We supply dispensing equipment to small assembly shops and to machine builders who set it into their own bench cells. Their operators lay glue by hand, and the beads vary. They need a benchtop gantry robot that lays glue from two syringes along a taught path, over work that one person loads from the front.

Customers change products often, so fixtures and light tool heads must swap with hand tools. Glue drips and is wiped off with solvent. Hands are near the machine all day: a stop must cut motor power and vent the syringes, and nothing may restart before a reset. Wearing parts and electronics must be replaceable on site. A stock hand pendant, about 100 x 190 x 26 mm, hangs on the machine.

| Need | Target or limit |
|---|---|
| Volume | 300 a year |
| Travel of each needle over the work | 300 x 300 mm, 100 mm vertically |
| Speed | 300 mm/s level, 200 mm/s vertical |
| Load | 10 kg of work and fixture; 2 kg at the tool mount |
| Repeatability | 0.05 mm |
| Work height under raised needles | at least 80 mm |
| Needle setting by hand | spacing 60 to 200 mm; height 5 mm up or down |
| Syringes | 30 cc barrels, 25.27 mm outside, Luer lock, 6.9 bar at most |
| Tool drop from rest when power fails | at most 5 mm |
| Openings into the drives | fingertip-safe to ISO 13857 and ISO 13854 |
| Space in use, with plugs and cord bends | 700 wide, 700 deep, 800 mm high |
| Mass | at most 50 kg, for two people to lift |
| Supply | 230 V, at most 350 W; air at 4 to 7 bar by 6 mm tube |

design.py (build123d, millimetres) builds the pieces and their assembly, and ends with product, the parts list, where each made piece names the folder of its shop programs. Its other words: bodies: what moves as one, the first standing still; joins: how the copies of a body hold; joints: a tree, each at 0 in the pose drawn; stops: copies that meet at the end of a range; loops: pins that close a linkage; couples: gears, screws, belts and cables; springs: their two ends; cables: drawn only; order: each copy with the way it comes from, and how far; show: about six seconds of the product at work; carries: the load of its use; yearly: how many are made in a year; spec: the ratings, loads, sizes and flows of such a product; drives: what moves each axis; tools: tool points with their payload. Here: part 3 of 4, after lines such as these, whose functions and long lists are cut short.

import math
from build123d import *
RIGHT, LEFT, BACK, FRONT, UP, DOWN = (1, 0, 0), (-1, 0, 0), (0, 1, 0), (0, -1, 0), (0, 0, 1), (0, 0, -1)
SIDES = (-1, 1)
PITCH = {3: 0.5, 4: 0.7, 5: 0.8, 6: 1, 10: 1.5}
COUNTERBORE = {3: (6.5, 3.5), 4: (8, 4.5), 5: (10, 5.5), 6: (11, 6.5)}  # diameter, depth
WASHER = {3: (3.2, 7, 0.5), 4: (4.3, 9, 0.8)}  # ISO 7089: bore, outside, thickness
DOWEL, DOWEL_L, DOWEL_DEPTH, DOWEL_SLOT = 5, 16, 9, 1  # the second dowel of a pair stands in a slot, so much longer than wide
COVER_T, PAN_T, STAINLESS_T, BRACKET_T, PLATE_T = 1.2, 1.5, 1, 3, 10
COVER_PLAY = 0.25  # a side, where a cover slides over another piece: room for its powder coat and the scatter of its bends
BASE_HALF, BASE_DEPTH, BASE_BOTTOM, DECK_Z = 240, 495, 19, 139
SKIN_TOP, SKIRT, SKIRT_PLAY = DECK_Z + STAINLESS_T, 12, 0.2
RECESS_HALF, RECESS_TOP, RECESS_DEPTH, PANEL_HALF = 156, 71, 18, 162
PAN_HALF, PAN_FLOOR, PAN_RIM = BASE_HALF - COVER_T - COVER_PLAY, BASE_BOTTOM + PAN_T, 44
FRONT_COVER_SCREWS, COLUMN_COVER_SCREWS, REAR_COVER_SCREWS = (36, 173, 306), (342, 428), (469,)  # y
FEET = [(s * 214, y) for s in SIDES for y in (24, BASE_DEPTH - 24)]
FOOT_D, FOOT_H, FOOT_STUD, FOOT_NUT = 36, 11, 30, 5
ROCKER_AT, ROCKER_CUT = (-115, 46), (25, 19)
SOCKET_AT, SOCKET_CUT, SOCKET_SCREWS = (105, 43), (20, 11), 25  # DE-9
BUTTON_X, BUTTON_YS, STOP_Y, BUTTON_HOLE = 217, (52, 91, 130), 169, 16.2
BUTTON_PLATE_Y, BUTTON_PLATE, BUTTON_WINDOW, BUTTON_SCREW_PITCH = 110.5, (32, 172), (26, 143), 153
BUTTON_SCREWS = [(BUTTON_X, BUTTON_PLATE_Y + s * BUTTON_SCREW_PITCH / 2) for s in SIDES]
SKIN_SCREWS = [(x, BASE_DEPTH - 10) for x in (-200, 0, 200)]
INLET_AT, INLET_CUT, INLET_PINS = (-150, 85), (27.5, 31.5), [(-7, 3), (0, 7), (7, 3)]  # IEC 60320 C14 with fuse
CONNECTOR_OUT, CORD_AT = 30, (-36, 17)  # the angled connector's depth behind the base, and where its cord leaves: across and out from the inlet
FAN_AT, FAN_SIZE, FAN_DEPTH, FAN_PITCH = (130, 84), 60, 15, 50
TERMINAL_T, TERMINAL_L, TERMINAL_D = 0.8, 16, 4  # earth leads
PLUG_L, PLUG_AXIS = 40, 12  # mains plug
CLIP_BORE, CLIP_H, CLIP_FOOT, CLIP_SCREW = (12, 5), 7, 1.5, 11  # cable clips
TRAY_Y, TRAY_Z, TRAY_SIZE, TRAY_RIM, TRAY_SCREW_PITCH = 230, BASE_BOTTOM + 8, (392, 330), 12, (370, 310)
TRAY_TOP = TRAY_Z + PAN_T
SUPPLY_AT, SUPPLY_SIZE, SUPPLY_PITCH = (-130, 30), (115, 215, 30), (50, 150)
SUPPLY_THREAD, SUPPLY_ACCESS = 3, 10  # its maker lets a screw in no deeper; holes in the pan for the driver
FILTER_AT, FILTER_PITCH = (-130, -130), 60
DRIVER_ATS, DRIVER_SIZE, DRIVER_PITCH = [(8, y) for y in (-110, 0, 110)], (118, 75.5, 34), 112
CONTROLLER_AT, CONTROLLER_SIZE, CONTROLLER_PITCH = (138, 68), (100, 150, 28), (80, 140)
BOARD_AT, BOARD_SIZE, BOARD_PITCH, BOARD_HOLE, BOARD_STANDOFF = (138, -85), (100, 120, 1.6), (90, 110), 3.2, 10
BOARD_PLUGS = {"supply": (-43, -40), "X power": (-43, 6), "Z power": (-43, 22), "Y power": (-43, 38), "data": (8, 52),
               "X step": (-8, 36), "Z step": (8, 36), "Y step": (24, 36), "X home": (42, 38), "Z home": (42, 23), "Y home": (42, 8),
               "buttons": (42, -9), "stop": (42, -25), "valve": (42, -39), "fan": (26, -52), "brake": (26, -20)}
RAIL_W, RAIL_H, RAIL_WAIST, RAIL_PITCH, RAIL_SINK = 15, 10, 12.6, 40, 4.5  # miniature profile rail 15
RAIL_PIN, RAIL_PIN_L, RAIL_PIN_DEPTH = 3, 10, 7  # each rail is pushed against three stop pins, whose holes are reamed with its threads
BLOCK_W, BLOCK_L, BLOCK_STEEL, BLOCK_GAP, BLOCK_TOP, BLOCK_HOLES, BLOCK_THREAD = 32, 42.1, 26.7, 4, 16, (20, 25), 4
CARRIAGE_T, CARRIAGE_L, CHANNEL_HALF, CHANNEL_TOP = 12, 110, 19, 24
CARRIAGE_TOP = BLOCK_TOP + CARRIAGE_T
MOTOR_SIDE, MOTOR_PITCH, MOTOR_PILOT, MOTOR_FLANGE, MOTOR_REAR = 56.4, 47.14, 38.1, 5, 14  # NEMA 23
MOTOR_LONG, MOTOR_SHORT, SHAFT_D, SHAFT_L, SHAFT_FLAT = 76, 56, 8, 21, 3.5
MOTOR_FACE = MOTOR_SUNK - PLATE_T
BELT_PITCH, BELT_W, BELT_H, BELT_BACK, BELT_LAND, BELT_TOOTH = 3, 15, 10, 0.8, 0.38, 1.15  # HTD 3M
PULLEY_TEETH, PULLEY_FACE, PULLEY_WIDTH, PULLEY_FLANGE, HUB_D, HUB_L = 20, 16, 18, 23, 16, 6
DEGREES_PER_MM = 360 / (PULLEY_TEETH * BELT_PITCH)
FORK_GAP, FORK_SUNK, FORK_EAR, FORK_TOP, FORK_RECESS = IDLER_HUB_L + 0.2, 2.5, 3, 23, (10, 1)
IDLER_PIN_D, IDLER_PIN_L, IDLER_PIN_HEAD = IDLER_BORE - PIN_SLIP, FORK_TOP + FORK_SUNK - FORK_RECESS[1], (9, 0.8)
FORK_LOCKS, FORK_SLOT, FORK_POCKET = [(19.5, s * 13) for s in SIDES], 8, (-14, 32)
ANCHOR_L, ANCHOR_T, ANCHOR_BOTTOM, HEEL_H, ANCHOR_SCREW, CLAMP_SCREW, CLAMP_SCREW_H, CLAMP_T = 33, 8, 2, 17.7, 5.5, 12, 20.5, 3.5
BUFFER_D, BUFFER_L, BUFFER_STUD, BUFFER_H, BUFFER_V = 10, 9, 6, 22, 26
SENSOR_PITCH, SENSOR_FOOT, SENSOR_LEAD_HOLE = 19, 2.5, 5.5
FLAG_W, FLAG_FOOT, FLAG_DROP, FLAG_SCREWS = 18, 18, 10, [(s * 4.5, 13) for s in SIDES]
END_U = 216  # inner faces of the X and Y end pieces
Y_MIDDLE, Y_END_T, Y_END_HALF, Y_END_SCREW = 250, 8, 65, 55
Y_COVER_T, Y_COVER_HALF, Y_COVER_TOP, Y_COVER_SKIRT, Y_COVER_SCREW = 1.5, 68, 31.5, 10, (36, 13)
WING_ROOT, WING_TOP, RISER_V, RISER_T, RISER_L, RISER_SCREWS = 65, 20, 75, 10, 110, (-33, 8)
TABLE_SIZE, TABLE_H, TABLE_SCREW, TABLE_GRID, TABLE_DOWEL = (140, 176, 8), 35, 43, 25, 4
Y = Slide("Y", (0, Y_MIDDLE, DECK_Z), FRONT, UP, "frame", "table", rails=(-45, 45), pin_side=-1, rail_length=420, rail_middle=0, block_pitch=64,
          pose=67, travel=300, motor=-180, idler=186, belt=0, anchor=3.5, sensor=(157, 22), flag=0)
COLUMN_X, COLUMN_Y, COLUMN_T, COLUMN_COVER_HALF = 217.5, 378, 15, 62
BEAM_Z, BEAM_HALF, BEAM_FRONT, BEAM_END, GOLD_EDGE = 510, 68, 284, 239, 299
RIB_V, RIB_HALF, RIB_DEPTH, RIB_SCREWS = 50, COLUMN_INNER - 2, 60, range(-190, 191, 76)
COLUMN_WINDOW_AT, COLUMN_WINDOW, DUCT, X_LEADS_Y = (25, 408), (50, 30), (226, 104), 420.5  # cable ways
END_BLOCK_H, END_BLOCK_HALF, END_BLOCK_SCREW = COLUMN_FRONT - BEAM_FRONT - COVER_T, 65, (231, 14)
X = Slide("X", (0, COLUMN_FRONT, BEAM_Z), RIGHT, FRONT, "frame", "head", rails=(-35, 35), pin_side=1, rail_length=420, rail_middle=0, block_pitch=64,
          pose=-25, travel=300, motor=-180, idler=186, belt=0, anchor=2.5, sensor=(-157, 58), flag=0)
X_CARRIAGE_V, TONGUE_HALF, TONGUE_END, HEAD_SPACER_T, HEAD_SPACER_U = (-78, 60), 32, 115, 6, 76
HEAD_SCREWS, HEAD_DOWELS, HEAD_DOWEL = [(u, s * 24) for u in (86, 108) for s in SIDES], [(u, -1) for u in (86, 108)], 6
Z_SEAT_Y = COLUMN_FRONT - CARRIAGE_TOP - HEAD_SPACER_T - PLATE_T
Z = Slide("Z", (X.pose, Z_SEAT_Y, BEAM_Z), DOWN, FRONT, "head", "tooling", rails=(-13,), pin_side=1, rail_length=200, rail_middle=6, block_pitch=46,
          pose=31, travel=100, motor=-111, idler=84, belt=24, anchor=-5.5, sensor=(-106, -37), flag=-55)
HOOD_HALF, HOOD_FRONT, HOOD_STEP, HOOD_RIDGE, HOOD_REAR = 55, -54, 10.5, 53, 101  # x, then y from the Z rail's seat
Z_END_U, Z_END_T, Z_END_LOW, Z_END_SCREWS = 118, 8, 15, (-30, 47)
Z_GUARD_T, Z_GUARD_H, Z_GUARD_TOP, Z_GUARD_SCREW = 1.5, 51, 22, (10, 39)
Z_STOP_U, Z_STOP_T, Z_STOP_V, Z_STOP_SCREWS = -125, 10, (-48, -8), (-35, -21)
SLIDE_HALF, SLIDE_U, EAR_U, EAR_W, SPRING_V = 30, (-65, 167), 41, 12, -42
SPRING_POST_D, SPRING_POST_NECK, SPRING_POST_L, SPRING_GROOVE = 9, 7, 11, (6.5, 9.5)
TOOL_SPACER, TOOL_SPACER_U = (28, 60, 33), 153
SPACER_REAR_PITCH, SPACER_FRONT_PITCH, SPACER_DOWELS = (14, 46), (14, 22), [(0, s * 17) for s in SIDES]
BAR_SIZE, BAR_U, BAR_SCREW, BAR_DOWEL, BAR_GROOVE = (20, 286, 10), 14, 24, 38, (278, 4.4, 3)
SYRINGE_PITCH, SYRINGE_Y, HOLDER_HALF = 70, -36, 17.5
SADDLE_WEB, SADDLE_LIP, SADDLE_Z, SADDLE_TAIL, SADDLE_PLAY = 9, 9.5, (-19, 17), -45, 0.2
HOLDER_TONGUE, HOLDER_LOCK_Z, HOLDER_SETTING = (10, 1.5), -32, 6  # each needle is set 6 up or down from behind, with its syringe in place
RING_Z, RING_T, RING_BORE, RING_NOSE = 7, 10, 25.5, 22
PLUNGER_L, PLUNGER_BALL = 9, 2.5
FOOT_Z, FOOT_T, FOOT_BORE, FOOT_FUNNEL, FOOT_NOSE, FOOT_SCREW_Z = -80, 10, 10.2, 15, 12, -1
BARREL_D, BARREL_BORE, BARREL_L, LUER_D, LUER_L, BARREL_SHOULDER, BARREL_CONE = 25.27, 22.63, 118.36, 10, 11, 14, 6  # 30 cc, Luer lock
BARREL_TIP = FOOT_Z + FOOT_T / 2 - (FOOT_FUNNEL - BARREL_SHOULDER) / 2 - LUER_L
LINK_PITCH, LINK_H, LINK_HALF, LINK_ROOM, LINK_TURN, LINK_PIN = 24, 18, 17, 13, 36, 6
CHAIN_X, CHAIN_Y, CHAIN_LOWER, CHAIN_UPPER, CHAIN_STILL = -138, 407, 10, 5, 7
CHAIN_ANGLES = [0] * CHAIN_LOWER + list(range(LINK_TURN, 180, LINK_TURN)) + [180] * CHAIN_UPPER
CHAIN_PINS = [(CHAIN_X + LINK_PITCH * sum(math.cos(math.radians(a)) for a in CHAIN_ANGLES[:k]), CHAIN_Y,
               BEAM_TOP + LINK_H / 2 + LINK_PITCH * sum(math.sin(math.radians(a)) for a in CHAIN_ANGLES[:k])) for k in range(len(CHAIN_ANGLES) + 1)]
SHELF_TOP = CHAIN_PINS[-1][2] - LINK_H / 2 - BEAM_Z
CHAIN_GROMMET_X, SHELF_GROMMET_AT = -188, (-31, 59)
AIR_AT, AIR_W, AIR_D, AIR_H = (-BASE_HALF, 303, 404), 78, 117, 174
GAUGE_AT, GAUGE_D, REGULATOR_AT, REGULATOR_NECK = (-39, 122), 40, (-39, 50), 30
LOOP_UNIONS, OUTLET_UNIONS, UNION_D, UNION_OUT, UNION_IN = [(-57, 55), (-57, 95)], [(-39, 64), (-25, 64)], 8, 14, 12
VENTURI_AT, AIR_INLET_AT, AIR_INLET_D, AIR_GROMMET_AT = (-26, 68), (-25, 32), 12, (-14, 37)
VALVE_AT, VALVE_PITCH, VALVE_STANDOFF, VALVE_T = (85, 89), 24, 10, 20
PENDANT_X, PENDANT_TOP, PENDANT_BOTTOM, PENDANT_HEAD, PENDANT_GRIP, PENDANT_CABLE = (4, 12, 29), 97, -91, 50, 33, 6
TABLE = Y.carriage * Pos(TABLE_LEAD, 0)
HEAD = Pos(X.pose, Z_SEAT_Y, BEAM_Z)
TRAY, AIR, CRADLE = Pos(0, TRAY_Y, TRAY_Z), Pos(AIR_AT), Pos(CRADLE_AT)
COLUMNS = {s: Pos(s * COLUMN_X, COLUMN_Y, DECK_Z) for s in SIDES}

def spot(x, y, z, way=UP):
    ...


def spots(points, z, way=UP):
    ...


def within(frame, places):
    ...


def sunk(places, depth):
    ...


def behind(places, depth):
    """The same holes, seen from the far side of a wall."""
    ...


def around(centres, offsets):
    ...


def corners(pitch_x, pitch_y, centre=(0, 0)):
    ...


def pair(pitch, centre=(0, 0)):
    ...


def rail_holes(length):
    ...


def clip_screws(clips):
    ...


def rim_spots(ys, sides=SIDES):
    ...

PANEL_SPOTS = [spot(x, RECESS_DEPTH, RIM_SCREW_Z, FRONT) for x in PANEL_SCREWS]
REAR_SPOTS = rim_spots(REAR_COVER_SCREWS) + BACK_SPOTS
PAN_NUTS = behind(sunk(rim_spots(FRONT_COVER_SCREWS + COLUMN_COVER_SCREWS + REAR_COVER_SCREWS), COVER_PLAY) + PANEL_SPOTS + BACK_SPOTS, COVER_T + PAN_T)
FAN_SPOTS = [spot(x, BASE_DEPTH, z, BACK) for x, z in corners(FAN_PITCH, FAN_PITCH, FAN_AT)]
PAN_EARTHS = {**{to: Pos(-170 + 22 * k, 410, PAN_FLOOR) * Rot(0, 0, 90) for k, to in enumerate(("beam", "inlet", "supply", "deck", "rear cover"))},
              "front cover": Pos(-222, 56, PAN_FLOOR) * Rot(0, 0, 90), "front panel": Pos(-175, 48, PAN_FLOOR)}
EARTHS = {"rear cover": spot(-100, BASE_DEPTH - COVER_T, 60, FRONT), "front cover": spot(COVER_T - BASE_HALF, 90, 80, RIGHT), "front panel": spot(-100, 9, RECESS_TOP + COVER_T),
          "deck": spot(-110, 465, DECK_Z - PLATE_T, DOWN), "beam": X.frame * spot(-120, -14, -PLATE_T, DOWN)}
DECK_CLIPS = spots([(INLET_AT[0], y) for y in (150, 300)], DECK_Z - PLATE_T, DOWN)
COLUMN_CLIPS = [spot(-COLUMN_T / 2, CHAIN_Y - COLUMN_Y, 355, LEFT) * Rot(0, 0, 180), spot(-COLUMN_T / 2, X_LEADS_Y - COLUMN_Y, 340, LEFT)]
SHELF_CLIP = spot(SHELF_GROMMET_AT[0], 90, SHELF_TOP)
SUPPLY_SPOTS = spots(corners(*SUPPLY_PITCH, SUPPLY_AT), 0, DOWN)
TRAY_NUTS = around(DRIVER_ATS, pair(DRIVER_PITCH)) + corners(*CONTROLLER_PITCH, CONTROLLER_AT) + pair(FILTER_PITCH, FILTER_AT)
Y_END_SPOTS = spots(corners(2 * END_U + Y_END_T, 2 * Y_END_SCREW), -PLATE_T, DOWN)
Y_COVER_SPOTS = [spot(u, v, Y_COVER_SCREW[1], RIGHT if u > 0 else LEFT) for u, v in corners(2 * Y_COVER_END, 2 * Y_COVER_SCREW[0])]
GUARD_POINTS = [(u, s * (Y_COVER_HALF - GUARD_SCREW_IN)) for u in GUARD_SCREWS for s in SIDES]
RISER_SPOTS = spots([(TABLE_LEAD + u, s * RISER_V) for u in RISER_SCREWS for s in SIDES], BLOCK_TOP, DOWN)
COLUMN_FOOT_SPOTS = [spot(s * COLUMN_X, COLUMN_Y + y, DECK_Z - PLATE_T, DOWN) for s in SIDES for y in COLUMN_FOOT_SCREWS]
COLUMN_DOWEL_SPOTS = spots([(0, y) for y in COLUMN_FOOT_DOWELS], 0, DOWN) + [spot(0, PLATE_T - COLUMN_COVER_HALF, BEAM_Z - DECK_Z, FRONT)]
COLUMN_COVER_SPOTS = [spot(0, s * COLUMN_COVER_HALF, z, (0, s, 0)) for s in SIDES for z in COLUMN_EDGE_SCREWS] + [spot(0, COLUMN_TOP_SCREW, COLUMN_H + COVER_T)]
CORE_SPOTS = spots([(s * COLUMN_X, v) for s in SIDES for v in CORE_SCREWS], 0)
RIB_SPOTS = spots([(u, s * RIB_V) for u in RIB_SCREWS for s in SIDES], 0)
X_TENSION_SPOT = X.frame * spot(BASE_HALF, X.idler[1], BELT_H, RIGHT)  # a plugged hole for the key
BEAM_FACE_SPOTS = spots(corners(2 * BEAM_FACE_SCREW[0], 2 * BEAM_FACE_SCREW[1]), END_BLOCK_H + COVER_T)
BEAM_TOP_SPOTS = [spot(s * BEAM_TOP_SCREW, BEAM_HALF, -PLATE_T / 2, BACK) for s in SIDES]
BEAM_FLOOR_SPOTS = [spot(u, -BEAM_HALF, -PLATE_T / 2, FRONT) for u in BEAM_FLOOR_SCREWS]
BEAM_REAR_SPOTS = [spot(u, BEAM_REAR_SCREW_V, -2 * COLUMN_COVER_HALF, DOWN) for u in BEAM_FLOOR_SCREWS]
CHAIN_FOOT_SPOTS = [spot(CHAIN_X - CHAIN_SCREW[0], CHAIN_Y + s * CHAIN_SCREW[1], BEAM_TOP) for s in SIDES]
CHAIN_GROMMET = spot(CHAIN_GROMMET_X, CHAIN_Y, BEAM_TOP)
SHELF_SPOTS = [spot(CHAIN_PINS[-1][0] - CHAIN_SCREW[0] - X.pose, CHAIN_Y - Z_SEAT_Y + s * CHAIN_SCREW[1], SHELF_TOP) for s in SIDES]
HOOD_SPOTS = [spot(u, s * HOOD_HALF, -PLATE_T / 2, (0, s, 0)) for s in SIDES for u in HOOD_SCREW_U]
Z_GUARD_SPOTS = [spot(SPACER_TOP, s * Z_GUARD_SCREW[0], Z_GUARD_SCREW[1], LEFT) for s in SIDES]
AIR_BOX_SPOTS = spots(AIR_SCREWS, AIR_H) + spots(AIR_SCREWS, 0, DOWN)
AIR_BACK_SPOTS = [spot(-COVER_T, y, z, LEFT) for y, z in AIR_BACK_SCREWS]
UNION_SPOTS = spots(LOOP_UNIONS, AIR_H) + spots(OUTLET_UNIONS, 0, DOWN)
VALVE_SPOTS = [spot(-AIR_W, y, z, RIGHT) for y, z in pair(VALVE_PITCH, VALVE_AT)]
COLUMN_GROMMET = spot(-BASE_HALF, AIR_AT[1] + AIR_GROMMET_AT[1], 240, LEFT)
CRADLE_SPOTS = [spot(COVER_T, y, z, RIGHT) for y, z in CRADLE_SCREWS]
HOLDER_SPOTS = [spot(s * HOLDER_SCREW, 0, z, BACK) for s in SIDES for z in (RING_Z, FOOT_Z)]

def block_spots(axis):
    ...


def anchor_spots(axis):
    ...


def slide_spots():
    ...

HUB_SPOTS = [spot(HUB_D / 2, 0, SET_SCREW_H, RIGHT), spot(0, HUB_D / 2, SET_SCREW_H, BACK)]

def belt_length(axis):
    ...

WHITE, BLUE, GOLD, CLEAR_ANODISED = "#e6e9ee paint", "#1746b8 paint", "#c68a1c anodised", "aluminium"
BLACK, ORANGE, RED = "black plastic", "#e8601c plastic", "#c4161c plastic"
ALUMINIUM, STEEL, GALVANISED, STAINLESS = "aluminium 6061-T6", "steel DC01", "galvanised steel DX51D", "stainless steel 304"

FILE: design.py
MADE = {
    (STEEL, WHITE): ["Front cover", "Rear cover", "Left column cover", "Right column cover", "Beam face", "Beam cover", "Beam floor", "Hood wrap", "Hood side", "Air box", "Air box back", "Pendant cradle"],
    (STEEL, BLUE): ["Front panel", "Button plate"],
    ("aluminium 5052-H32", GOLD): ["Z guard"],
    (GALVANISED, "zinc steel"): ["Base pan", "Electronics tray", "Chain bracket"],
    (STAINLESS, "stainless steel"): ["Deck skin", "Y cover", "Y guard", "Home flag"],
    (ALUMINIUM, GOLD): ["Column", "Beam end block", "Y carriage", "Table riser", "Table", "X carriage", "Head spacer", "Z back plate", "Z end block", "Z slide", "Tool spacer", "Tool plate", "Crossbar",
                        "Holder saddle", "Holder back", "Holder ring", "Holder foot"],
    (ALUMINIUM, CLEAR_ANODISED): ["Base post", "Deck plate", "Beam core", "Beam rib", "Y end plate", "Idler fork", "Belt anchor", "Z stop block"],
    ("stainless steel 303", "stainless steel"): ["Spring post", "Idler pin"],
    ("spring steel", "blackened steel"): ["Balance spring"],
    ("FR4", "green plastic"): ["Connection board"],
}


def thread(places, size, depth, male=False, pitch=None):
    return [{"male": male, "d": size, "pitch": pitch or PITCH[size], "from": tuple(a.position), "to": tuple(b.position)} for a, b in zip(places, sunk(places, depth))]


def bought(what, material, finish, grams, threads=None, **more):
    return {"bought": what, "material": material, "finish": finish, "grams": grams, **({"threads": threads} if threads else {}), **more}


def motor_entries(name, length, torque, grams, brake=False):
    what = f"stepper motor 57HS{length}, NEMA 23, 2.8 A, {torque} N m, with a socket for its lead" + " and a power-off brake, 24 V 4 W, 1.5 N m" * brake
    return {**({f"{name} brake": bought(what, "steel", "blackened steel", 300)} if brake else {}),
            f"{name} caps": bought(what, "die-cast aluminium", "aluminium", 106), f"{name} stator": bought(what, "laminated steel", "black paint", round(0.65 * (grams - 106))),
            f"{name} rotor": bought(what, "steel", "ground steel", round(0.35 * (grams - 106)))}


GUIDE, SHORT_GUIDE = (f"profile rail and carriage miniature 15, standard, {axis.rail_length} long, 4.61 kN" for axis in (X, Z))
BLOCK_THREADS = thread(spots(corners(*BLOCK_HOLES), BLOCK_TOP), 3, BLOCK_THREAD)
IDLER = "idler pulley HTD 3M, 20 teeth, 15 mm belt, with two 686ZZ ball bearings and spacer, bore 6"
CHAIN, PENDANT = "cable chain 15 x 26, R38, pitch 24", "teach pendant with 3.2 inch screen, 24 V 2 W"
DRIVER, GAUGE, REGULATOR = "stepper driver DM542, 24 V to 48 V, 4.2 A", "panel pressure gauge 40, 0 to 10 bar", "air regulator 0.5 to 6.5 bar with push-in elbows"
ROCKER, STOP = "lit rocker switch 250 V 10 A, two poles", "emergency stop 16 mm, twist release, 2 NC, 3 A"
FOOT, UNION = "levelling foot M10 x 30, base 36", "push-in bulkhead union for 4 mm tube"
BOUGHT = {
    **{f"Cap screw M{d}x{n}": {"bought": f"ISO4762 M{d}x{n}"} for d, n in ((3, 12), (3, 25), (4, 12), (4, 16), (4, 20), (4, 35), (5, 12), (5, 25), (6, 16), (6, 25))},
    **{f"Button screw M{d}x8": {"bought": f"ISO7380 M{d}x8", "finish": "stainless steel"} for d in (3, 4)},
    **{f"Countersunk screw M4x{n}": {"bought": f"ISO10642 M4x{n}"} for n in (12, 14, 20)},
    **{f"Dowel {d}x{n}": {"bought": f"ISO2338 {d}x{n}"} for d, n in ((3, 10), (4, 20), (5, 16), (6, 28))},
    **{f"Clinch nut M{d}": {"bought": f"CLINCH M{d}"} for d in (3, 4)},
    **{f"Washer M{d}": {"bought": f"ISO7089 M{d}"} for d in WASHER},
    "Pan screw M4x5": {"bought": "ISO7045 M4x5"},
    "Cable clip": bought("screw-down cable clip 12 x 5", "PA6", BLACK, 0.8),
    "Barrel screw": {"bought": "ISO4762 M4x8", "finish": "blackened steel"},
    "Barrel plunger": bought("ball plunger M4 x 9 with socket head, 8 to 14 N", "steel", "blackened steel", 1.2, thread([Location()], 4, PLUNGER_L, male=True)),
    "Cable tie": bought("nylon cable tie, 2.5 wide", "PA6", "white plastic", 0.3),
    "Hole plug": bought("hole plug 6 mm, flat head 8.5, panel 0.8 to 2.5", "PA6", "white plastic", 0.2),
    "Pulley set screw": {"bought": "ISO4026 M3x4"}, "Saddle set screw": {"bought": "ISO4026 M4x10"},
    "Standoff M4x8": {"bought": "STANDOFF M4x8"}, "Standoff M3x10": {"bought": "STANDOFF M3x10"},
    "Earth stud": {"bought": "STUD M4x12"}, "Earth nut": {"bought": "ISO4032 M4"}, "Foot lock nut": {"bought": "ISO4035 M10"},
    "Earth terminal": bought("ring terminal M4, 1.5 mm2", "copper", "tin", 1),
    "Levelling foot": bought(FOOT, "steel", "chrome", 60, thread([spot(0, 0, FOOT_H + FOOT_STUD)], 10, FOOT_STUD, male=True)),
    "Foot pad": bought(FOOT, "rubber", "black rubber", 4),
    "Large grommet": bought("rubber grommet 22 x 18", "rubber", "black rubber", 1), "Small grommet": bought("rubber grommet 8 x 5", "rubber", "black rubber", 0.3),
    "Medium grommet": bought("rubber grommet 18 x 15", "rubber", "black rubber", 0.8),
    "Rail": bought(GUIDE, "bearing steel", "ground steel", 445), "Guide block": bought(GUIDE, "bearing steel", "ground steel", 59, BLOCK_THREADS),
    "Z rail": bought(SHORT_GUIDE, "bearing steel", "ground steel", 212), "Z guide block": bought(SHORT_GUIDE, "bearing steel", "ground steel", 59, BLOCK_THREADS),
    **motor_entries("Motor", MOTOR_LONG, 1.9, 1050), **motor_entries("Z motor", MOTOR_SHORT, 1.2, 700, brake=True),
    "Drive pulley": bought("timing pulley HTD 3M, 20 teeth, 15 mm belt, bore 8", "aluminium 6061", "aluminium", 13, thread(HUB_SPOTS, 3, (HUB_D - SHAFT_D) / 2)),
    "Idler pulley": bought(IDLER, "aluminium 6061", "aluminium", 11), "Idler hub": bought(IDLER, "bearing steel", "ground steel", 3.5),
    **{f"{axis.name} belt": bought(f"timing belt HTD 3M, 3 mm pitch, 15 wide, {belt_length(axis)} long", "rubber", "black rubber", round(0.037 * belt_length(axis)), flexible=True) for axis in (X, Y, Z)},
    "Belt clamp": bought("toothed clamping plate for HTD 3M belt, 15 wide", "aluminium 6061", "aluminium", 6),
    "Buffer": bought("polyurethane buffer 10 x 9, 90 Shore A, with M4 stud", "rubber PU", "black rubber", 2, thread([Location()], 4, BUFFER_STUD, male=True)),
    "Home switch": bought("slotted optical home switch, 5 mm slot, NPN, 24 V 15 mA", "PBT", BLACK, 4),
    "Chain link": bought(CHAIN + ", link", "PA6", BLACK, 5), "Chain fixed end": bought(CHAIN + ", end with holes", "PA6", BLACK, 4), "Chain moving end": bought(CHAIN + ", end with pins", "PA6", BLACK, 4),
    "Power supply": bought("switching power supply LRS-350-24, 230 V in, 24 V 14.6 A out", "aluminium", "aluminium", 760, thread(spots(corners(*SUPPLY_PITCH), 0, DOWN), 4, SUPPLY_THREAD)),
    "Mains filter": bought("mains filter 250 V 6 A", "steel", "tin", 90),
    "Stepper driver": bought(DRIVER, "aluminium", "black paint", 260), "Driver terminals": bought(DRIVER, "PA6", "green plastic", 20),
    "Motion controller": bought("three-axis dispensing motion controller, 24 V 5 W, 100 kHz", "steel", "dark grey paint", 420),
    "Fan": bought("fan 60 x 15, 24 V 2 W, with M4 inserts", "PBT", BLACK, 45, thread(spots(corners(FAN_PITCH, FAN_PITCH), FAN_DEPTH), 4, FAN_DEPTH)),
    "Mains inlet": bought("IEC inlet C14 with fuse 4 A, snap-in, 250 V", "PA6", BLACK, 18),
    "Mains plug": bought("earthed three-pin mains plug GB 1002, 250 V 10 A, on its cord 3 x 0.75 mm2", "PVC", BLACK, 40), "Mains connector": bought("angled IEC connector C13 250 V 10 A on the same cord", "PVC", BLACK, 30),
    "Rocker switch": bought(ROCKER, "PA6", BLACK, 9), "Rocker": bought(ROCKER, "PC", RED, 2),
    "Push button": bought("panel push button 16 mm, momentary, flush, 24 V 2 A", "stainless steel", "stainless steel", 14, thread([Location()], 16, 20, True, 1)),
    "Emergency stop": bought(STOP, "PA6", BLACK, 12, thread([Location()], 16, 16, True, 1)), "Emergency stop mushroom": bought(STOP, "PC", RED, 6),
    "Button nut": bought("panel nut M16 x 1", "brass", "nickel", 3, thread([spot(0, 0, 3)], 16, 3, pitch=1)),
    "Pendant socket": bought("D-sub socket DE-9 with nuts", "steel", "tin", 7, thread(spots(pair(SOCKET_SCREWS), -COVER_T), 3, 3)),
    "Jack screw": bought("D-sub jack screw M3", "brass", "nickel", 1, thread([Location()], 3, 5, True) + thread([spot(0, 0, 5)], 3, 4)),
    "Pendant plug": bought("moulded D-sub plug DE-9 of the pendant cable", "PVC", ORANGE, 18),
    "Plug screw": bought("D-sub thumb screw M3", "steel", ORANGE, 2, thread([spot(0, 0, -11)], 3, 4, True)),
    "Pendant back": bought(PENDANT, "ABS", ORANGE, 130), "Pendant front": bought(PENDANT, "ABS", BLACK, 190),
    "Pendant screen": bought(PENDANT, "glass", "#39424a plastic", 30), "Pendant keys": bought(PENDANT, "PET", "#555c62 plastic", 10),
    "Gauge": bought(GAUGE, "steel", "chrome", 55, thread([Location()], GAUGE_D, 20, True, 1)), "Gauge dial": bought(GAUGE, "aluminium", "white paint", 3),
    "Gauge pointer": bought(GAUGE, "aluminium", "black paint", 0.2), "Gauge window": bought(GAUGE, "acrylic", "clear", 1),
    "Gauge nut": bought("ring nut M40 x 1", "PA6", BLACK, 3, thread([spot(0, 0, 5)], GAUGE_D, 5, pitch=1)),
    "Regulator": bought(REGULATOR, "aluminium", "aluminium", 190, thread([spot(0, 0, 7)], REGULATOR_NECK, 7, True, 1.5)), "Regulator knob": bought(REGULATOR, "acetal", BLACK, 10),
    "Regulator nut": bought("panel nut M30 x 1.5", "acetal", "#8e1424 plastic", 3, thread([spot(0, 0, 6)], REGULATOR_NECK, 6, pitch=1.5)),
    "Union": bought(UNION, "brass", "brass", 8, thread([Location()], UNION_D, UNION_IN, True, 0.75)), "Union collar": bought(UNION, "acetal", "#2440c0 plastic", 0.3),
    "Union nut": bought("panel nut M8 x 0.75", "brass", "nickel", 1, thread([spot(0, 0, 3)], UNION_D, 3, pitch=0.75)),
    "Venturi": bought("venturi vacuum generator with needle, 4 mm ports", "brass", "nickel", 45, thread([spot(0, 0, 8)], UNION_D, 8, True, 0.75)),
    "Air filter": bought("bulkhead air filter 5 um, 6 mm inlet, two 4 mm outlets, 10 bar", "aluminium", "aluminium", 40, thread([spot(0, 0, 14)], AIR_INLET_D, 14, True, 1)),
    "Air filter nut": bought("panel nut M12 x 1", "brass", "nickel", 2, thread([spot(0, 0, 3)], AIR_INLET_D, 3, pitch=1)),
    "Solenoid valve": bought("solenoid valve 3/2, 24 V 3 W, 0 to 8 bar, with twin push-in outlet", "aluminium", "aluminium", 85),
    "Syringe barrel": bought("dispensing barrel 30 cc, Luer lock, 6.9 bar", "PP", "#e2d6cf plastic", 12),
    "Syringe piston": bought("wiper piston 30 cc", "HDPE", "white plastic", 2),
    "Syringe adapter": bought("barrel adapter 30/55 cc with O-ring, for 4 mm tube", "acetal", "#0f7a3c plastic", 10),
    "Needle": bought("dispensing needle 18 gauge, half inch, Luer lock", "stainless steel", "stainless steel", 0.4),
}


# ======== Where each copy goes, in the order of assembly

PLACES, BODIES, JOINS, JOINTS, COUPLES, STOPS, DRIVES, ORDER = {}, {"frame": []}, [], [], [], [], [], []


def way_of(place):
    return tuple(round(v, 6) for v in place.z_axis.direction)


def against(way):
    return tuple(-v for v in way)


def copy_of(piece, place, body="frame"):
    PLACES.setdefault(piece, []).append(place)
    name = f"{piece}-{len(PLACES[piece])}"
    BODIES.setdefault(body, []).append(name)
    return name


def put(piece, places, body="frame", way=None, travel=40, join=None):
    """Copies of a piece, each brought in along its own z unless a way is given; join: (other copy, kind)."""
    steps, names = {}, []
    for place in places if isinstance(places, list) else [places]:
        names.append(copy_of(piece, place, body))
        steps.setdefault(way or way_of(place), []).append(names[-1])
    ORDER.extend({"put": copies, "from": source, "travel": travel} for source, copies in steps.items())
    JOINS.extend([name, *join] for name in names if join)
    return names if isinstance(places, list) else names[0]


def put_unit(pieces, place, bodies=None, way=None, travel=60):
    """The parts of one bought unit."""
    names = [copy_of(piece, place, body) for piece, body in zip(pieces, bodies or ["frame"] * len(pieces))]
    ORDER.append({"put": names, "from": way or way_of(place), "travel": travel})
    return names


class Aside:
    """The steps inside are done on the bench, and what they build is then brought in as one: from a way, or along a path given from its place outward."""

    def __init__(self, name, way=None, travel=None, path=None):
        self.name, self.how = name, {"path": path} if path else {"from": way, "travel": travel}

    def __enter__(self):
        self.first = len(ORDER)

    def __exit__(self, *_):
        ORDER[self.first:] = [{"group": self.name, "steps": ORDER[self.first:]}, {"put": ["@" + self.name], **self.how}]


def clinch(size, places, sheet, body="frame"):
    put(f"Clinch nut M{size}", places, body, travel=6, join=(sheet, "press"))


def dowels(piece, places, depth, owner, body="frame"):
    """Pressed so deep into the holes at the places."""
    put(piece, sunk(places, depth), body, travel=depth + 5, join=(owner, "press"))


def cover_screws(places, body="frame"):
    put("Button screw M4x8", places, body, travel=12)


def on_washers(screw, size, places, body="frame"):
    put(f"Washer M{size}", places, body, travel=12)
    put(screw, sunk(places, -WASHER[size][2]), body)


def cable_clips(places, body="frame"):
    put("Cable clip", places, body, travel=12)
    put("Button screw M3x8", [place * Pos(CLIP_SCREW, 0, CLIP_FOOT) for place in places], body, travel=12)


def earth_screw(place):
    put("Earth terminal", place)
    cover_screws(sunk([place], -TERMINAL_T))


def earth_point(place, sheet, t):
    put("Earth stud", sunk([place], t), way=against(way_of(place)), travel=15, join=(sheet, "press"))
    put("Earth terminal", place)
    put("Earth nut", sunk([place], -TERMINAL_T))


def hinge(name, on, place):
    JOINTS.append({"name": name, "type": "hinge", "on": on, "moves": name, "at": tuple(place.position), "axis": way_of(place)})


def build_drive(axis, plate, rated, peak, speed):
    """Rails, blocks, motor, idler, belt and home switch, on the axis's plate."""
    f, on, rotor, idler = axis.frame, axis.on, f"{axis.name} rotor", f"{axis.name} idler"
    rail, guide, motor = ("Z rail", "Z guide block", "Z motor") if axis is Z else ("Rail", "Guide block", "Motor")
    dowels("Dowel 3x10", within(f, spots(axis.pins, 0)), RAIL_PIN_DEPTH, plate, on)
    put(rail, within(f, spots(axis.rails, 0)), on)
    put("Cap screw M3x12", within(f, spots(around(axis.rails, rail_holes(axis.rail_length)), RAIL_H - RAIL_SINK)), on)
    for place in within(axis.carriage, spots(axis.blocks, 0)):
        put(guide, place, axis.moves, axis.along, axis.rail_length)
    flange, wheel, fork = f * Pos(*axis.motor, MOTOR_FACE), f * Pos(*axis.motor, BELT_H), f * Pos(*axis.idler)
    with Aside(f"{axis.name} motor", against(axis.normal), 40):
        parts = ["rotor", "stator", "caps"] + ["brake"] * (axis is Z)
        shaft, stator, *_ = put_unit([f"{motor} {part}" for part in parts], flange, [rotor, on, on, on])
        pulley = put("Drive pulley", wheel, rotor)
        put("Pulley set screw", within(wheel, HUB_SPOTS[:1] + sunk(HUB_SPOTS[1:], SHAFT_D / 2 - SHAFT_FLAT)), rotor)
    put("Cap screw M4x12", within(flange, spots(corners(MOTOR_PITCH, MOTOR_PITCH), -MOTOR_FLANGE, DOWN)), on, travel=90)
    with Aside(f"{axis.name} tensioner", axis.normal, 40):
        put("Idler fork", fork, on)
        roller, _ = put_unit(["Idler pulley", "Idler hub"], fork * Pos(0, 0, BELT_H), [idler, on], against(axis.along), 30)
        put("Idler pin", fork * Pos(0, 0, FORK_TOP - IDLER_PIN_L), on, against(axis.normal), 30)
    on_washers("Cap screw M3x12", 3, within(fork, spots(FORK_LOCKS, FORK_EAR)), on)
    belt = copy_of(f"{axis.name} belt", wheel, on)
    ORDER.append({"put": [belt], "in_place": "threaded"})
    anchor = axis.carriage * Pos(*axis.anchor)
    put("Belt anchor", anchor, axis.moves)
    clamp = put("Belt clamp", anchor, axis.moves)
    put("Cap screw M3x12", [anchor * spot(s * CLAMP_SCREW, BELT_BACK + BELT_LAND + CLAMP_T, CLAMP_SCREW_H, BACK) for s in SIDES], axis.moves, travel=15)
    put("Home switch", f * Pos(*axis.sensor), on)
    put("Button screw M3x8", within(f, spots(pair(SENSOR_PITCH, axis.sensor), SENSOR_FOOT)), on)
    JOINTS.append({"name": axis.name, "type": "slide", "on": on, "moves": axis.moves, "at": tuple((axis.carriage * Pos(0, 0, BLOCK_TOP)).position), "axis": axis.along, "range": axis.ends})
    hinge(rotor, on, wheel)
    hinge(idler, on, fork * Pos(0, 0, BELT_H))
    COUPLES.append({"follows": rotor, "drive": axis.name, "ratio": DEGREES_PER_MM, "between": [pulley, clamp], "belt": belt})
    COUPLES.append({"follows": idler, "drive": rotor, "between": [roller, pulley], "belt": belt})
    DRIVES.append({"joint": axis.name, "by": [stator, shaft], "rated": rated, "peak": peak, "speed": speed, "brake": axis is Z})


def fit_flag(axis):
    put("Home flag", axis.carriage * axis.flag, axis.moves, against(axis.normal))
    put("Button screw M3x8", within(axis.carriage * axis.flag, spots(FLAG_SCREWS, -STAINLESS_T, DOWN)), axis.moves)

def fasten_carriage(axis, carriage, buffers):
    put("Cap screw M3x12", within(axis.carriage, sunk(block_spots(axis), COUNTERBORE[3][1])), axis.moves)
    put("Countersunk screw M4x12", within(axis.carriage, anchor_spots(axis)), axis.moves)
    STOPS.extend({"joint": axis.name, "at": end, "between": [carriage, buffer]} for end, buffer in zip(axis.ends, buffers))


def fit_ends(axis, piece):
    """The end pieces of X or Y with their buffers, and the belt's tension screw."""
    ends, buffers = [axis.frame * Rot(0, 0, turn) * Pos(END_U, 0) for turn in (180, 0)], []
    for k, end in enumerate(ends):
        with Aside(f"{axis.name} end {k + 1}", axis.normal, 40):
            put(piece, end)
            buffers.append(put("Buffer", end * spot(0, BUFFER_V, BUFFER_H, LEFT)))
    put("Cap screw M4x16", ends[1] * spot(Y_END_T - COUNTERBORE[4][1], 0, BELT_H, RIGHT))
    return ends, buffers


def build_base():
    pan = put("Base pan", Location())
    clinch(4, PAN_NUTS, pan)
    put("Standoff M4x8", spots(corners(*TRAY_SCREW_PITCH, (0, TRAY_Y)), BASE_BOTTOM), way=DOWN, travel=12, join=(pan, "press"))
    for place in PAN_EARTHS.values():
        earth_point(place, pan, PAN_T)
    put("Base post", spots(FEET, PAN_FLOOR))
    put("Foot lock nut", spots(FEET, BASE_BOTTOM, DOWN))  # comes in on the foot's stud and is run up after levelling
    for foot in spots(FEET, 0):
        put_unit(["Levelling foot", "Foot pad"], foot, way=DOWN)
    with Aside("electronics", UP, 120):
        tray = put("Electronics tray", TRAY)
        clinch(4, within(TRAY, spots(TRAY_NUTS, 0, DOWN)), tray)
        put("Standoff M3x10", within(TRAY, spots(corners(*BOARD_PITCH, BOARD_AT), 0)), way=DOWN, join=(tray, "press"))
        put("Power supply", TRAY * Pos(*SUPPLY_AT, PAN_T))
        put("Mains filter", TRAY * Pos(*FILTER_AT, PAN_T))
        put("Motion controller", TRAY * Pos(*CONTROLLER_AT, PAN_T))
        for driver in DRIVER_ATS:
            put_unit(["Stepper driver", "Driver terminals"], TRAY * Pos(*driver, PAN_T))
        on_washers("Pan screw M4x5", 4, within(TRAY, SUPPLY_SPOTS))
        cover_screws(within(TRAY, spots(pair(FILTER_PITCH, FILTER_AT), PAN_T + 1)
                            + spots(corners(*CONTROLLER_PITCH, CONTROLLER_AT), PAN_T + 1.5) + spots(around(DRIVER_ATS, pair(DRIVER_PITCH)), PAN_T + 3)))
        put("Connection board", TRAY * Pos(*BOARD_AT, BOARD_STANDOFF))
        put("Button screw M3x8", within(TRAY, spots(corners(*BOARD_PITCH, BOARD_AT), BOARD_STANDOFF + BOARD_SIZE[2])))
    cover_screws(within(TRAY, spots(corners(*TRAY_SCREW_PITCH), PAN_T)))
    with Aside("front panel", FRONT, 60):
        panel = put("Front panel", Location())
        earth_point(EARTHS["front panel"], panel, COVER_T)
        JOINS.append([put_unit(["Rocker switch", "Rocker"], spot(ROCKER_AT[0], RECESS_DEPTH, ROCKER_AT[1], FRONT))[0], panel, "snap"])
        put("Pendant socket", SOCKET, way=BACK)
        put("Jack screw", within(SOCKET, spots(pair(SOCKET_SCREWS), 0)))
    cover_screws(PANEL_SPOTS)


def build_deck():
    with Aside("deck", UP, 120):
        deck = put("Deck plate", Y.frame)
        put("Y guard", [Y.frame * Rot(0, 0, turn) * Pos(0, Y_COVER_HALF) for turn in (0, 180)])
        put("Button screw M3x8", within(Y.frame, spots(GUARD_POINTS, STAINLESS_T)))
        build_drive(Y, deck, rated=95, peak=130, speed=300)
        _, buffers = fit_ends(Y, "Y end plate")
        put("Cap screw M4x20", within(Y.frame, Y_END_SPOTS))
        for k, column in enumerate(COLUMNS.values(), 1):
            with Aside(f"column {k}", UP, 40):
                dowels("Dowel 5x16", within(column, COLUMN_DOWEL_SPOTS), DOWEL_DEPTH, put("Column", column))
        put("Cap screw M6x25", COLUMN_FOOT_SPOTS)
        earth_screw(EARTHS["deck"])
        cable_clips(DECK_CLIPS + within(COLUMNS[-1], COLUMN_CLIPS))
    put("Cap screw M6x16", spots(FEET, DECK_Z - COUNTERBORE[6][1]))
    put("Deck skin", Pos(0, 0, DECK_Z), travel=460)
    put("Button screw M3x8", spots(SKIN_SCREWS, SKIN_TOP))
    with Aside("Y carriage", UP, 40):
        carriage = put("Y carriage", Y.carriage, "table")
        fit_flag(Y)
        for s in SIDES:
            riser = put("Table riser", TABLE * Pos(0, s * RISER_V, WING_TOP), "table")
            dowels("Dowel 4x20", [TABLE * Pos(0, s * RISER_V, TABLE_H)], TABLE_H - WING_TOP, riser, "table")
        put("Countersunk screw M4x12", within(Y.carriage, RISER_SPOTS), "table")
    fasten_carriage(Y, carriage, buffers)
    put("Y cover", Y.frame)
    cover_screws(within(Y.frame, Y_COVER_SPOTS))
    put("Table", TABLE * Pos(0, 0, TABLE_H), "table")
    put("Cap screw M5x12", within(TABLE, spots(corners(2 * TABLE_SCREW, 2 * RISER_V), TABLE_H + TABLE_SIZE[2] - COUNTERBORE[5][1])), "table")
    with Aside("buttons", UP, 50):
        put("Button plate", Pos(BUTTON_X, BUTTON_PLATE_Y, SKIN_TOP))
        put("Push button", [Pos(BUTTON_X, y, SKIN_TOP + COVER_T) for y in BUTTON_YS])
        put_unit(["Emergency stop", "Emergency stop mushroom"], Pos(BUTTON_X, STOP_Y, SKIN_TOP + COVER_T))
        put("Button nut", [spot(BUTTON_X, y, SKIN_TOP, DOWN) for y in (*BUTTON_YS, STOP_Y)])
    put("Button screw M3x8", spots(BUTTON_SCREWS, SKIN_TOP + COVER_T))


def build_bridge():
    with Aside("beam", FRONT, 120):
        core = put("Beam core", X.frame)
        put("Beam rib", [X.frame * Pos(0, s * RIB_V, -PLATE_T) for s in SIDES], way=BACK)
        put("Cap screw M5x12", within(X.frame, sunk(RIB_SPOTS, COUNTERBORE[5][1])))
        earth_screw(EARTHS["beam"])
        build_drive(X, core, rated=95, peak=130, speed=300)
    put("Cap screw M6x16", within(X.frame, sunk(CORE_SPOTS, COUNTERBORE[6][1])))
    ends, buffers = fit_ends(X, "Beam end block")
    put("Cap screw M4x35", [end * Pos(END_BLOCK_SCREW[0] - END_U, s * END_BLOCK_SCREW[1], END_BLOCK_H - COUNTERBORE[4][1]) for end in ends for s in SIDES])
    with Aside("X carriage", FRONT, 40):
        carriage = put("X carriage", X.carriage, "head")
        fit_flag(X)
    fasten_carriage(X, carriage, buffers)
    with Aside("beam floor", path=[(0, 0, -80), (0, -180, 0)]):
        clinch(4, within(X.frame, behind(BEAM_REAR_SPOTS, 2 * COVER_T)), put("Beam floor", X.frame))
    cover_screws(within(X.frame, BEAM_FLOOR_SPOTS))
    for s, piece, nuts in ((-1, "Left column cover", within(AIR, AIR_BACK_SPOTS)), (1, "Right column cover", within(CRADLE, CRADLE_SPOTS))):
        with Aside(piece.lower(), (s, 0, 0), 50):
            clinch(4, behind(nuts, 2 * COVER_T), put(piece, COLUMNS[s]))
        cover_screws(within(COLUMNS[s], COLUMN_COVER_SPOTS) + rim_spots(COLUMN_COVER_SCREWS, [s]))
    put("Small grommet", COLUMN_GROMMET)
    put("Hole plug", X_TENSION_SPOT, travel=12, join=("Right column cover-1", "snap"))
    with Aside("beam cover", BACK, 160):
        clinch(3, behind(CHAIN_FOOT_SPOTS, COVER_T), put("Beam cover", X.frame))
        put("Large grommet", CHAIN_GROMMET)
    cover_screws(within(X.frame, BEAM_TOP_SPOTS + BEAM_REAR_SPOTS))


def build_head():
    f = Z.frame
    with Aside("Z unit", FRONT, 200):
        plate = put("Z back plate", f, "head")
        put("Dowel 6x28", within(f, spots(HEAD_DOWELS, 0, DOWN)), "head", join=(plate, "press"))
        put("Head spacer", f * Pos(HEAD_SPACER_U, 0, -PLATE_T - HEAD_SPACER_T), "head", BACK)
        build_drive(Z, plate, rated=60, peak=120, speed=200)
        with Aside("Z stop", FRONT, 40):
            put("Z stop block", f * Pos(Z_STOP_U, 0), "head")
            upper = put("Buffer", f * spot(Z_STOP_U + Z_STOP_T / 2, Z.rails[0][1], BUFFER_H, RIGHT), "head")
        with Aside("Z end", FRONT, 40):
            put("Z end block", f * Pos(Z_END_U, 0), "head")
            lower = put("Buffer", f * spot(Z_END_U - Z_END_T / 2, SPRING_V, BUFFER_H, LEFT), "head")
        with Aside("chain bracket", LEFT, 60):
            clinch(3, within(HEAD, behind(SHELF_SPOTS + clip_screws([SHELF_CLIP]), BRACKET_T)), put("Chain bracket", HEAD, "head"), "head")
            put("Medium grommet", HEAD * spot(*SHELF_GROMMET_AT, SHELF_TOP), "head")
            cable_clips([HEAD * SHELF_CLIP], "head")
        put("Cap screw M4x16", [f * spot(Z_END_U, v, -PLATE_T, DOWN) for v in Z_END_SCREWS], "head")
        put("Cap screw M4x20", [f * spot(Z_STOP_U, v, -PLATE_T - BRACKET_T, DOWN) for v in Z_STOP_SCREWS] + [f * spot(Z_END_U + Z_END_T / 2, Z.idler[1], BELT_H, RIGHT)], "head")
        with Aside("Z slide", FRONT, 50):
            slide = put("Z slide", Z.carriage, "tooling")
            fit_flag(Z)
            spacer = put("Tool spacer", Z.carriage * Pos(TOOL_SPACER_U, 0, CARRIAGE_TOP), "tooling")
            dowels("Dowel 5x16", within(TOOL_PLATE, spots(SPACER_DOWELS, 0)), DOWEL_DEPTH, spacer, "tooling")
            put("Countersunk screw M4x20", within(Z.carriage, slide_spots()[0::2]), "tooling")
            put("Countersunk screw M4x12", within(Z.carriage, slide_spots()[1::2]), "tooling")
        fasten_carriage(Z, slide, [upper, lower])
        for post, body in SPRING_POSTS:
            put("Spring post", post, body)
            put("Cap screw M4x20", post * Pos(0, 0, SPRING_POST_L), body)
        put("Balance spring", Pos(SPRING_ENDS[1]), "head", FRONT)
        put("Z guard", Z.carriage, "tooling")
        cover_screws(within(Z.carriage, sunk(Z_GUARD_SPOTS, -Z_GUARD_T)), "tooling")
    put("Cap screw M5x25", within(f, spots(HEAD_SCREWS, -PLATE_T - HEAD_SPACER_T - CARRIAGE_T, DOWN)), "head")
    put("Beam face", X.frame, way=RIGHT, travel=500)
    cover_screws(within(X.frame, BEAM_FACE_SPOTS))


def link_body(k):
    return "frame" if k < CHAIN_STILL else f"chain link {k + 1}" if k < len(CHAIN_ANGLES) else "head"


def link_bend(k, rolled=0):
    return LINK_TURN * (0 <= k - CHAIN_LOWER - rolled < 180 // LINK_TURN)


def build_chain_and_hood():
    last = put("Chain fixed end", Pos(CHAIN_PINS[0]))
    put("Button screw M3x8", sunk(CHAIN_FOOT_SPOTS, -2))
    for k, (pin, angle) in enumerate(zip(CHAIN_PINS, CHAIN_ANGLES)):
        place = Pos(pin) * Rot(0, -angle, 0)
        last = put("Chain link", place, link_body(k), tuple(place.x_axis.direction), 12, (last, "snap") if k < CHAIN_STILL else None)
        if k >= CHAIN_STILL:
            ORDER[-1] = {"put": [last], "in_place": "opened"}
            JOINTS.append({"name": link_body(k), "type": "hinge", "on": link_body(k - 1), "moves": link_body(k), "at": pin, "axis": FRONT,
                           "range": [-4 * (k > CHAIN_STILL) - link_bend(k), LINK_TURN + 5 - link_bend(k)], "limp": True})
    ORDER.append({"put": [copy_of("Chain moving end", Pos(CHAIN_PINS[-1]), "head")], "in_place": "opened"})
    put("Button screw M3x8", within(HEAD, sunk(SHELF_SPOTS, -2)), "head")
    with Aside("hood", UP, 320):  # TIG welded at the corners and ground smooth
        wrap = put("Hood wrap", HEAD, "head")
        for s in SIDES:
            put("Hood side", HEAD * Pos(s * (HOOD_HALF - COVER_T / 2), 0), "head", (s, 0, 0), join=(wrap, "weld"))
    cover_screws(within(Z.frame, HOOD_SPOTS), "head")


def build_tooling():
    body = "tooling"
    with Aside("tool plate", FRONT, 40):
        dowels("Dowel 5x16", [TOOL_PLATE * Pos(BAR_U, s * BAR_DOWEL, PLATE_T) for s in SIDES], DOWEL_DEPTH, put("Tool plate", TOOL_PLATE, body), body)
    put("Cap screw M5x12", within(TOOL_PLATE, spots(corners(*SPACER_FRONT_PITCH), PLATE_T - COUNTERBORE[5][1])), body)
    put("Crossbar", TOOL_PLATE * Pos(BAR_U, 0, PLATE_T), body)
    put("Cap screw M5x12", [TOOL_PLATE * Pos(BAR_U, s * BAR_SCREW, PLATE_T + BAR_SIZE[2] - COUNTERBORE[5][1]) for s in SIDES], body)
    for k, holder in enumerate(HOLDERS):
        back, axis = holder * Pos(0, -SADDLE_WEB), holder * Pos(0, SYRINGE_Y)
        put("Holder saddle", holder, body, FRONT)
        put("Saddle set screw", holder * Pos(0, BAR_SIZE[2] / 2, BAR_SIZE[0] / 2 - BAR_GROOVE[2] + 10), body, travel=12)
        with Aside(f"holder {k + 1}", FRONT, 40):
            put("Holder back", back, body)
            put("Holder ring", axis * Pos(0, 0, RING_Z), body, FRONT)
            put("Holder foot", axis * Pos(0, 0, FOOT_Z), body, FRONT)
            put("Countersunk screw M4x14", within(back, HOLDER_SPOTS), body)
        on_washers("Cap screw M4x16", 4, [holder * spot(0, 0, HOLDER_LOCK_Z, BACK)], body)
        with Aside(f"syringe {k + 1}", UP, 110):
            barrel = put("Syringe barrel", axis * Pos(0, 0, BARREL_TIP), body)
            put("Syringe piston", axis * Pos(0, 0, BARREL_TIP + 70), body, travel=60, join=(barrel, "press"))  # air slides it down in use
        put("Barrel plunger", axis * spot(0, -RING_NOSE, RING_Z, FRONT), body)  # its head seats on the ring, so the thin wall never gets more than 14 N
        put("Barrel screw", axis * spot(0, -LUER_D / 2 - 8, FOOT_Z + FOOT_SCREW_Z, FRONT), body)
        put("Syringe adapter", axis * Pos(0, 0, BARREL_TIP + BARREL_L), body, travel=20, join=(barrel, "press"))  # a bayonet holds it and an O-ring seals it
        ORDER[-1]["turn"] = {"at": tuple(axis.position), "axis": UP, "angle": 90}
        put("Needle", axis * Pos(0, 0, BARREL_TIP), body, DOWN, 8, (barrel, "press"))  # a Luer lock thread draws it onto the taper


def build_air_box():
    with Aside("air box back", LEFT, 40):
        clinch(4, within(AIR, behind(AIR_BOX_SPOTS, 2 * COVER_T + COVER_PLAY)), put("Air box back", AIR))
    cover_screws(within(AIR, AIR_BACK_SPOTS))
    gauge, regulator = (AIR * spot(x, 0, z, FRONT) for x, z in (GAUGE_AT, REGULATOR_AT))
    inlet, venturi = AIR * spot(AIR_INLET_AT[0], AIR_D, AIR_INLET_AT[1], BACK), AIR * spot(*VENTURI_AT, AIR_H)
    with Aside("air box", LEFT, 60):
        box = put("Air box", AIR)
        put("Standoff M3x10", within(AIR, VALVE_SPOTS), way=LEFT, join=(box, "press"))
        for union in within(AIR, UNION_SPOTS):
            put_unit(["Union", "Union collar"], union)
            put("Union nut", behind([union], COVER_T), travel=14)
        case, dial, pointer, window = put_unit(["Gauge", "Gauge dial", "Gauge pointer", "Gauge window"], gauge)
        JOINS.extend([[dial, case, "press"], [pointer, dial, "press"], [window, case, "press"]])  # sold as one; the pointer turns
        put("Gauge nut", behind([gauge], COVER_T), travel=45)
        JOINS.append([*put_unit(["Regulator", "Regulator knob"], regulator, way=BACK, travel=35), "press"])  # sold as one; the knob turns and locks
        put("Regulator nut", regulator)
        put("Solenoid valve", AIR * Pos(VALVE_STANDOFF - AIR_W, *VALVE_AT), way=RIGHT, travel=80)
        put("Cap screw M3x25", within(AIR, sunk(VALVE_SPOTS, -VALVE_STANDOFF - VALVE_T)))
        put("Venturi", venturi, way=DOWN, travel=25)
        put("Union nut", venturi)
        put("Air filter", inlet, way=FRONT, travel=17)
        put("Air filter nut", inlet)
        put("Small grommet", AIR * spot(*AIR_GROMMET_AT, 0, DOWN))
    cover_screws(within(AIR, AIR_BOX_SPOTS))


def close_base():
    """Last of the covers: until now the leads are plugged in and tried through the open front, sides and back."""
    with Aside("front cover", path=[(0, 0, STAINLESS_T - SKIRT), (0, -340, 0)]):  # in under the skin's skirt, then up behind it
        earth_point(EARTHS["front cover"], put("Front cover", Location()), COVER_T)
    with Aside("rear cover", BACK, 80):
        cover = put("Rear cover", Location())
        earth_point(EARTHS["rear cover"], cover, COVER_T)
        put("Mains inlet", INLET, join=(cover, "snap"))
        put("Fan", spot(FAN_AT[0], BASE_DEPTH - COVER_T, FAN_AT[1], FRONT))
        cover_screws(FAN_SPOTS)
    cover_screws(rim_spots(FRONT_COVER_SCREWS) + REAR_SPOTS)


def build_pendant():
    cradle = put("Pendant cradle", CRADLE, way=RIGHT)
    cover_screws(within(CRADLE, CRADLE_SPOTS))
    JOINS.append([put_unit(["Pendant back", "Pendant front", "Pendant screen", "Pendant keys"], CRADLE, travel=140)[1], cradle, "rests"])
    put("Pendant plug", SOCKET)
    put("Plug screw", within(SOCKET, spots(pair(SOCKET_SCREWS), 17)))
    put("Cable tie", CABLE_TIE, travel=12)
    put("Mains connector", INLET, join=("Mains inlet-1", "press"))  # plugged in: its spring contacts grip the pins
    put("Mains plug", MAINS_PLUG, join=("Deck skin-1", "rests"))


SOCKET = spot(SOCKET_AT[0], RECESS_DEPTH, SOCKET_AT[1], FRONT)
INLET = spot(INLET_AT[0], BASE_DEPTH, INLET_AT[1], BACK) * Rot(0, 0, 180)
MAINS_PLUG = Pos(-144, 362, SKIN_TOP) * Rot(0, 0, 180)
CABLE_TIE = Pos(188, 80, 151) * Rot(0, 0, -37)
SPRING_POSTS = [(Z.frame * Pos(Z_STOP_U, SPRING_V, CARRIAGE_TOP), "head"), (Z.carriage * Pos(EAR_U, SPRING_V, CARRIAGE_TOP), "tooling")]
SPRING_ENDS = [tuple((post * Pos(-s * SPRING_POST_D / 2, 0, sum(SPRING_GROOVE) / 2)).position) for s, (post, _) in zip(SIDES, SPRING_POSTS)]
TOOL_PLATE = Z.carriage * Pos(TOOL_SPACER_U, 0, CARRIAGE_TOP + TOOL_SPACER[2])
BAR_FACE = (TOOL_PLATE * Pos(BAR_U, 0, PLATE_T + BAR_SIZE[2])).position
HOLDERS = [Pos(BAR_FACE) * Pos(s * SYRINGE_PITCH / 2, 0) for s in SIDES]

build_base()
build_deck()
build_bridge()
build_head()
build_chain_and_hood()
build_tooling()
build_air_box()
close_base()
build_pendant()


# ======== Cables and tubes

def run(points, radius, body="frame", frame=Location()):
    """Straight runs through the points, with bends of the radius between them."""
    points = [(frame * Pos(p)).position for p in points]
    ways = [(b - a).normalized() for a, b in zip(points, points[1:])]
    stations = [(points[0], ways[0])]
    for corner, before, after in zip(points[1:], ways, ways[1:]):
        lead = radius * math.tan(math.radians(before.get_angle(after)) / 2)
        stations += [(corner - before * lead, before), (corner + after * lead, after)]
    stations.append((points[-1], ways[-1]))
    return [[body, tuple(p), tuple(way)] for k, (p, way) in enumerate(stations) if k == 0 or (p - stations[k - 1][0]).length > 0.5]


def coil(frame, radii, start, turns, rise, body="frame"):
    """A loose coil about the frame's z, from the start angle; negative turns run clockwise."""
    count, stations = round(abs(turns) * 8), []
    for k in range(count + 1):
        place = frame * Rot(0, 0, start + 360 * turns * k / count) * Pos(radii[0] + (radii[1] - radii[0]) * k / count, 0, rise * k / count)
        stations.append([body, tuple(place.position), tuple(place.y_axis.direction * math.copysign(1, turns))])
    return stations


def overhead(start, end, z, *between):
    """Up from one terminal, across at height z, and down to the other."""
    return [start, *[(*p[:2], z) for p in (start, *between, end)], end]


def on_board(plug):
    (x, y), = around([BOARD_AT], [BOARD_PLUGS[plug]])
    return x, TRAY_Y + y, TRAY_Z + BOARD_STANDOFF + BOARD_SIZE[2]


def on_driver(axis, terminal):
    x, y = DRIVER_ATS["XZY".index(axis)]
    return x + {"motor": -36, "power": -20, "step": 30}[terminal], TRAY_Y + y + 3 - DRIVER_SIZE[1] / 2, TRAY_TOP + 18


def on_supply(screw):
    return SUPPLY_AT[0] + 9.5 * screw, TRAY_Y + SUPPLY_AT[1] + 8 - SUPPLY_SIZE[1] / 2, TRAY_TOP + 16


def on_filter(side):
    return FILTER_AT[0] + 16 * side, TRAY_Y + FILTER_AT[1] - 12 * side, TRAY_TOP + 28


def up_the_column(start, z, y, top, *between):
    """From a terminal in the base, across at height z, and up the duct at y."""
    return [start, *[(*p[:2], z) for p in (start, *between, (-190, y), (DUCT_X, y))], (DUCT_X, y, top)]


def through_chain(y):
    middles = [[(a + b) / 2 for a, b in zip(*pins)] for pins in zip(CHAIN_PINS, CHAIN_PINS[1:])]
    return [[link_body(k), (x, y, z), (math.cos(math.radians(a)), 0, math.sin(math.radians(a)))] for k, ((x, _, z), a) in enumerate(zip(middles, CHAIN_ANGLES))]


def to_head(start, z, lane, radius, end, *between):
    """Up the column, through the chain and down through the bracket's grommet, so far beside their middle."""
    x, y, drop_y = X.pose + SHELF_GROMMET_AT[0] - lane, CHAIN_Y + lane, Z_SEAT_Y + SHELF_GROMMET_AT[1]
    clip_z = BEAM_Z + SHELF_TOP + CLIP_H
    in_head = [(x, y, clip_z), (x, drop_y, clip_z), (x, drop_y, end.position.Z), tuple(end.position)]
    riser = up_the_column(start, z, y, WINDOW_Z, *between) + [(CHAIN_GROMMET_X, y, WINDOW_Z), (CHAIN_GROMMET_X, y, CHAIN_PINS[0][2]), (CHAIN_X, y, CHAIN_PINS[0][2])]
    return run(riser, radius) + through_chain(y) + run([(CHAIN_PINS[-1][0], y, CHAIN_TOP), *in_head], radius, "head")


def on_syringe(holder, z):
    """The point on a barrel's axis, so far above its tip."""
    return tuple((holder * Pos(0, SYRINGE_Y, BARREL_TIP + z)).position)


def syringe_tube(k):
    """From its outlet under the air box through a loose coil, which pays out for X and Z, to the adapter."""
    outlet, adapter = (AIR * Pos(*OUTLET_UNIONS[k], -UNION_OUT)).position, Vector(on_syringe(HOLDERS[k], BARREL_L + 15))
    return [["frame", tuple(outlet), DOWN], ["frame", (outlet.X + 4, 325, 358 - 5 * k), (0.2, -1, -0.2)], ["frame", (-232, 274 - 8 * k, 345 - 5 * k), (1, -0.6, -0.2)],
            *coil(spot(-183 + 5 * k, 260 - 14 * k, 372 - 3 * k, FRONT), (36, 31 + 4 * k), -90, 2.125, 9),
            ["tooling", (X.pose - 70 + 20 * k, adapter.Y + 12 + 6 * k, adapter.Z + 36 + 2 * k), (1, -0.4, 0)], ["tooling", tuple(adapter), DOWN]]


def in_tie(side):
    """The pendant cable's lower or upper pass through the tie."""
    return ["frame", tuple((CABLE_TIE * Pos(0, 0, side * PENDANT_CABLE / 2)).position), tuple(CABLE_TIE.y_axis.direction)]


def cable(d, through, finish="black rubber"):
    return {"d": d, "finish": finish, "through": through}


def wire(d, points, finish="black rubber"):
    return cable(d, run(points, 3.5 * d), finish)


def earth_lead(to, z, *between):
    """From its stud in the pan up to height z, and on to that piece's terminal, if it has one."""
    def tail(terminal):
        return [tuple((terminal * Pos(x, 0, TERMINAL_D / 2)).position) for x in (TERMINAL_L, TERMINAL_L + 20)]

    start = tail(PAN_EARTHS[to])
    return wire(2.5, [*start, (*start[1][:2], z), *between, *(tail(EARTHS[to])[::-1] if to in EARTHS else [])], "green plastic")


def air_tube(*points):
    return cable(4, run(points, 13, frame=AIR), "clear")


DUCT_X, LANE, WINDOW_Z, CHAIN_TOP, GREY = -COLUMN_X - COLUMN_T / 2 - CLIP_H, 4.2, DECK_Z + COLUMN_WINDOW_AT[1], CHAIN_PINS[-1][2], "grey plastic"
VALVE_X, INLET_BACK = VALVE_STANDOFF - AIR_W + VALVE_T / 2, BASE_DEPTH - 24
CABLES = [
    cable(7, run([*[(x, BASE_DEPTH + CORD_AT[1], z) for x, z in ((INLET_AT[0] - CORD_AT[0], 90), (-80, 90), (-80, 156))], (-112, 455, 156), (-165, 400, 146)], 25)
          + coil(Pos(-140, 335, SKIN_TOP + 4), (50, 40), 180, 3.25, 26) + [["frame", (-100, 340, 172), BACK], ["frame", (-120, 392, 166), (-1, 0, -0.4)], ["frame", tuple((MAINS_PLUG * Pos(0, 0, PLUG_AXIS)).position), FRONT]]),
    # live and neutral: inlet to rocker, rocker to filter, filter to supply
    *[wire(2.5, [(INLET_AT[0] + 7 * s, INLET_BACK, 88), (INLET_AT[0] + 7 * s, 455, 88), *[(INLET_AT[0] + 2 * s, y, DECK_Z - PLATE_T - CLIP_H) for y in (440, 130)],
                 (ROCKER_AT[0] + 6 * s, 70, 100), (ROCKER_AT[0] + 6 * s, 70, 41), (ROCKER_AT[0] + 6 * s, 38, 41)], colour)
      for s, colour in ((-1, "brown plastic"), (1, "blue plastic"))],
    wire(4, [(ROCKER_AT[0], 38, 51), (ROCKER_AT[0], 56, 51), (ROCKER_AT[0], 56, 82), (*on_filter(1)[:2], 82), on_filter(1)]),
    wire(5, overhead(on_filter(-1), on_supply(-3.5), 80)),
    # earth
    earth_lead("inlet", 78, (INLET_AT[0], INLET_BACK, 78)),
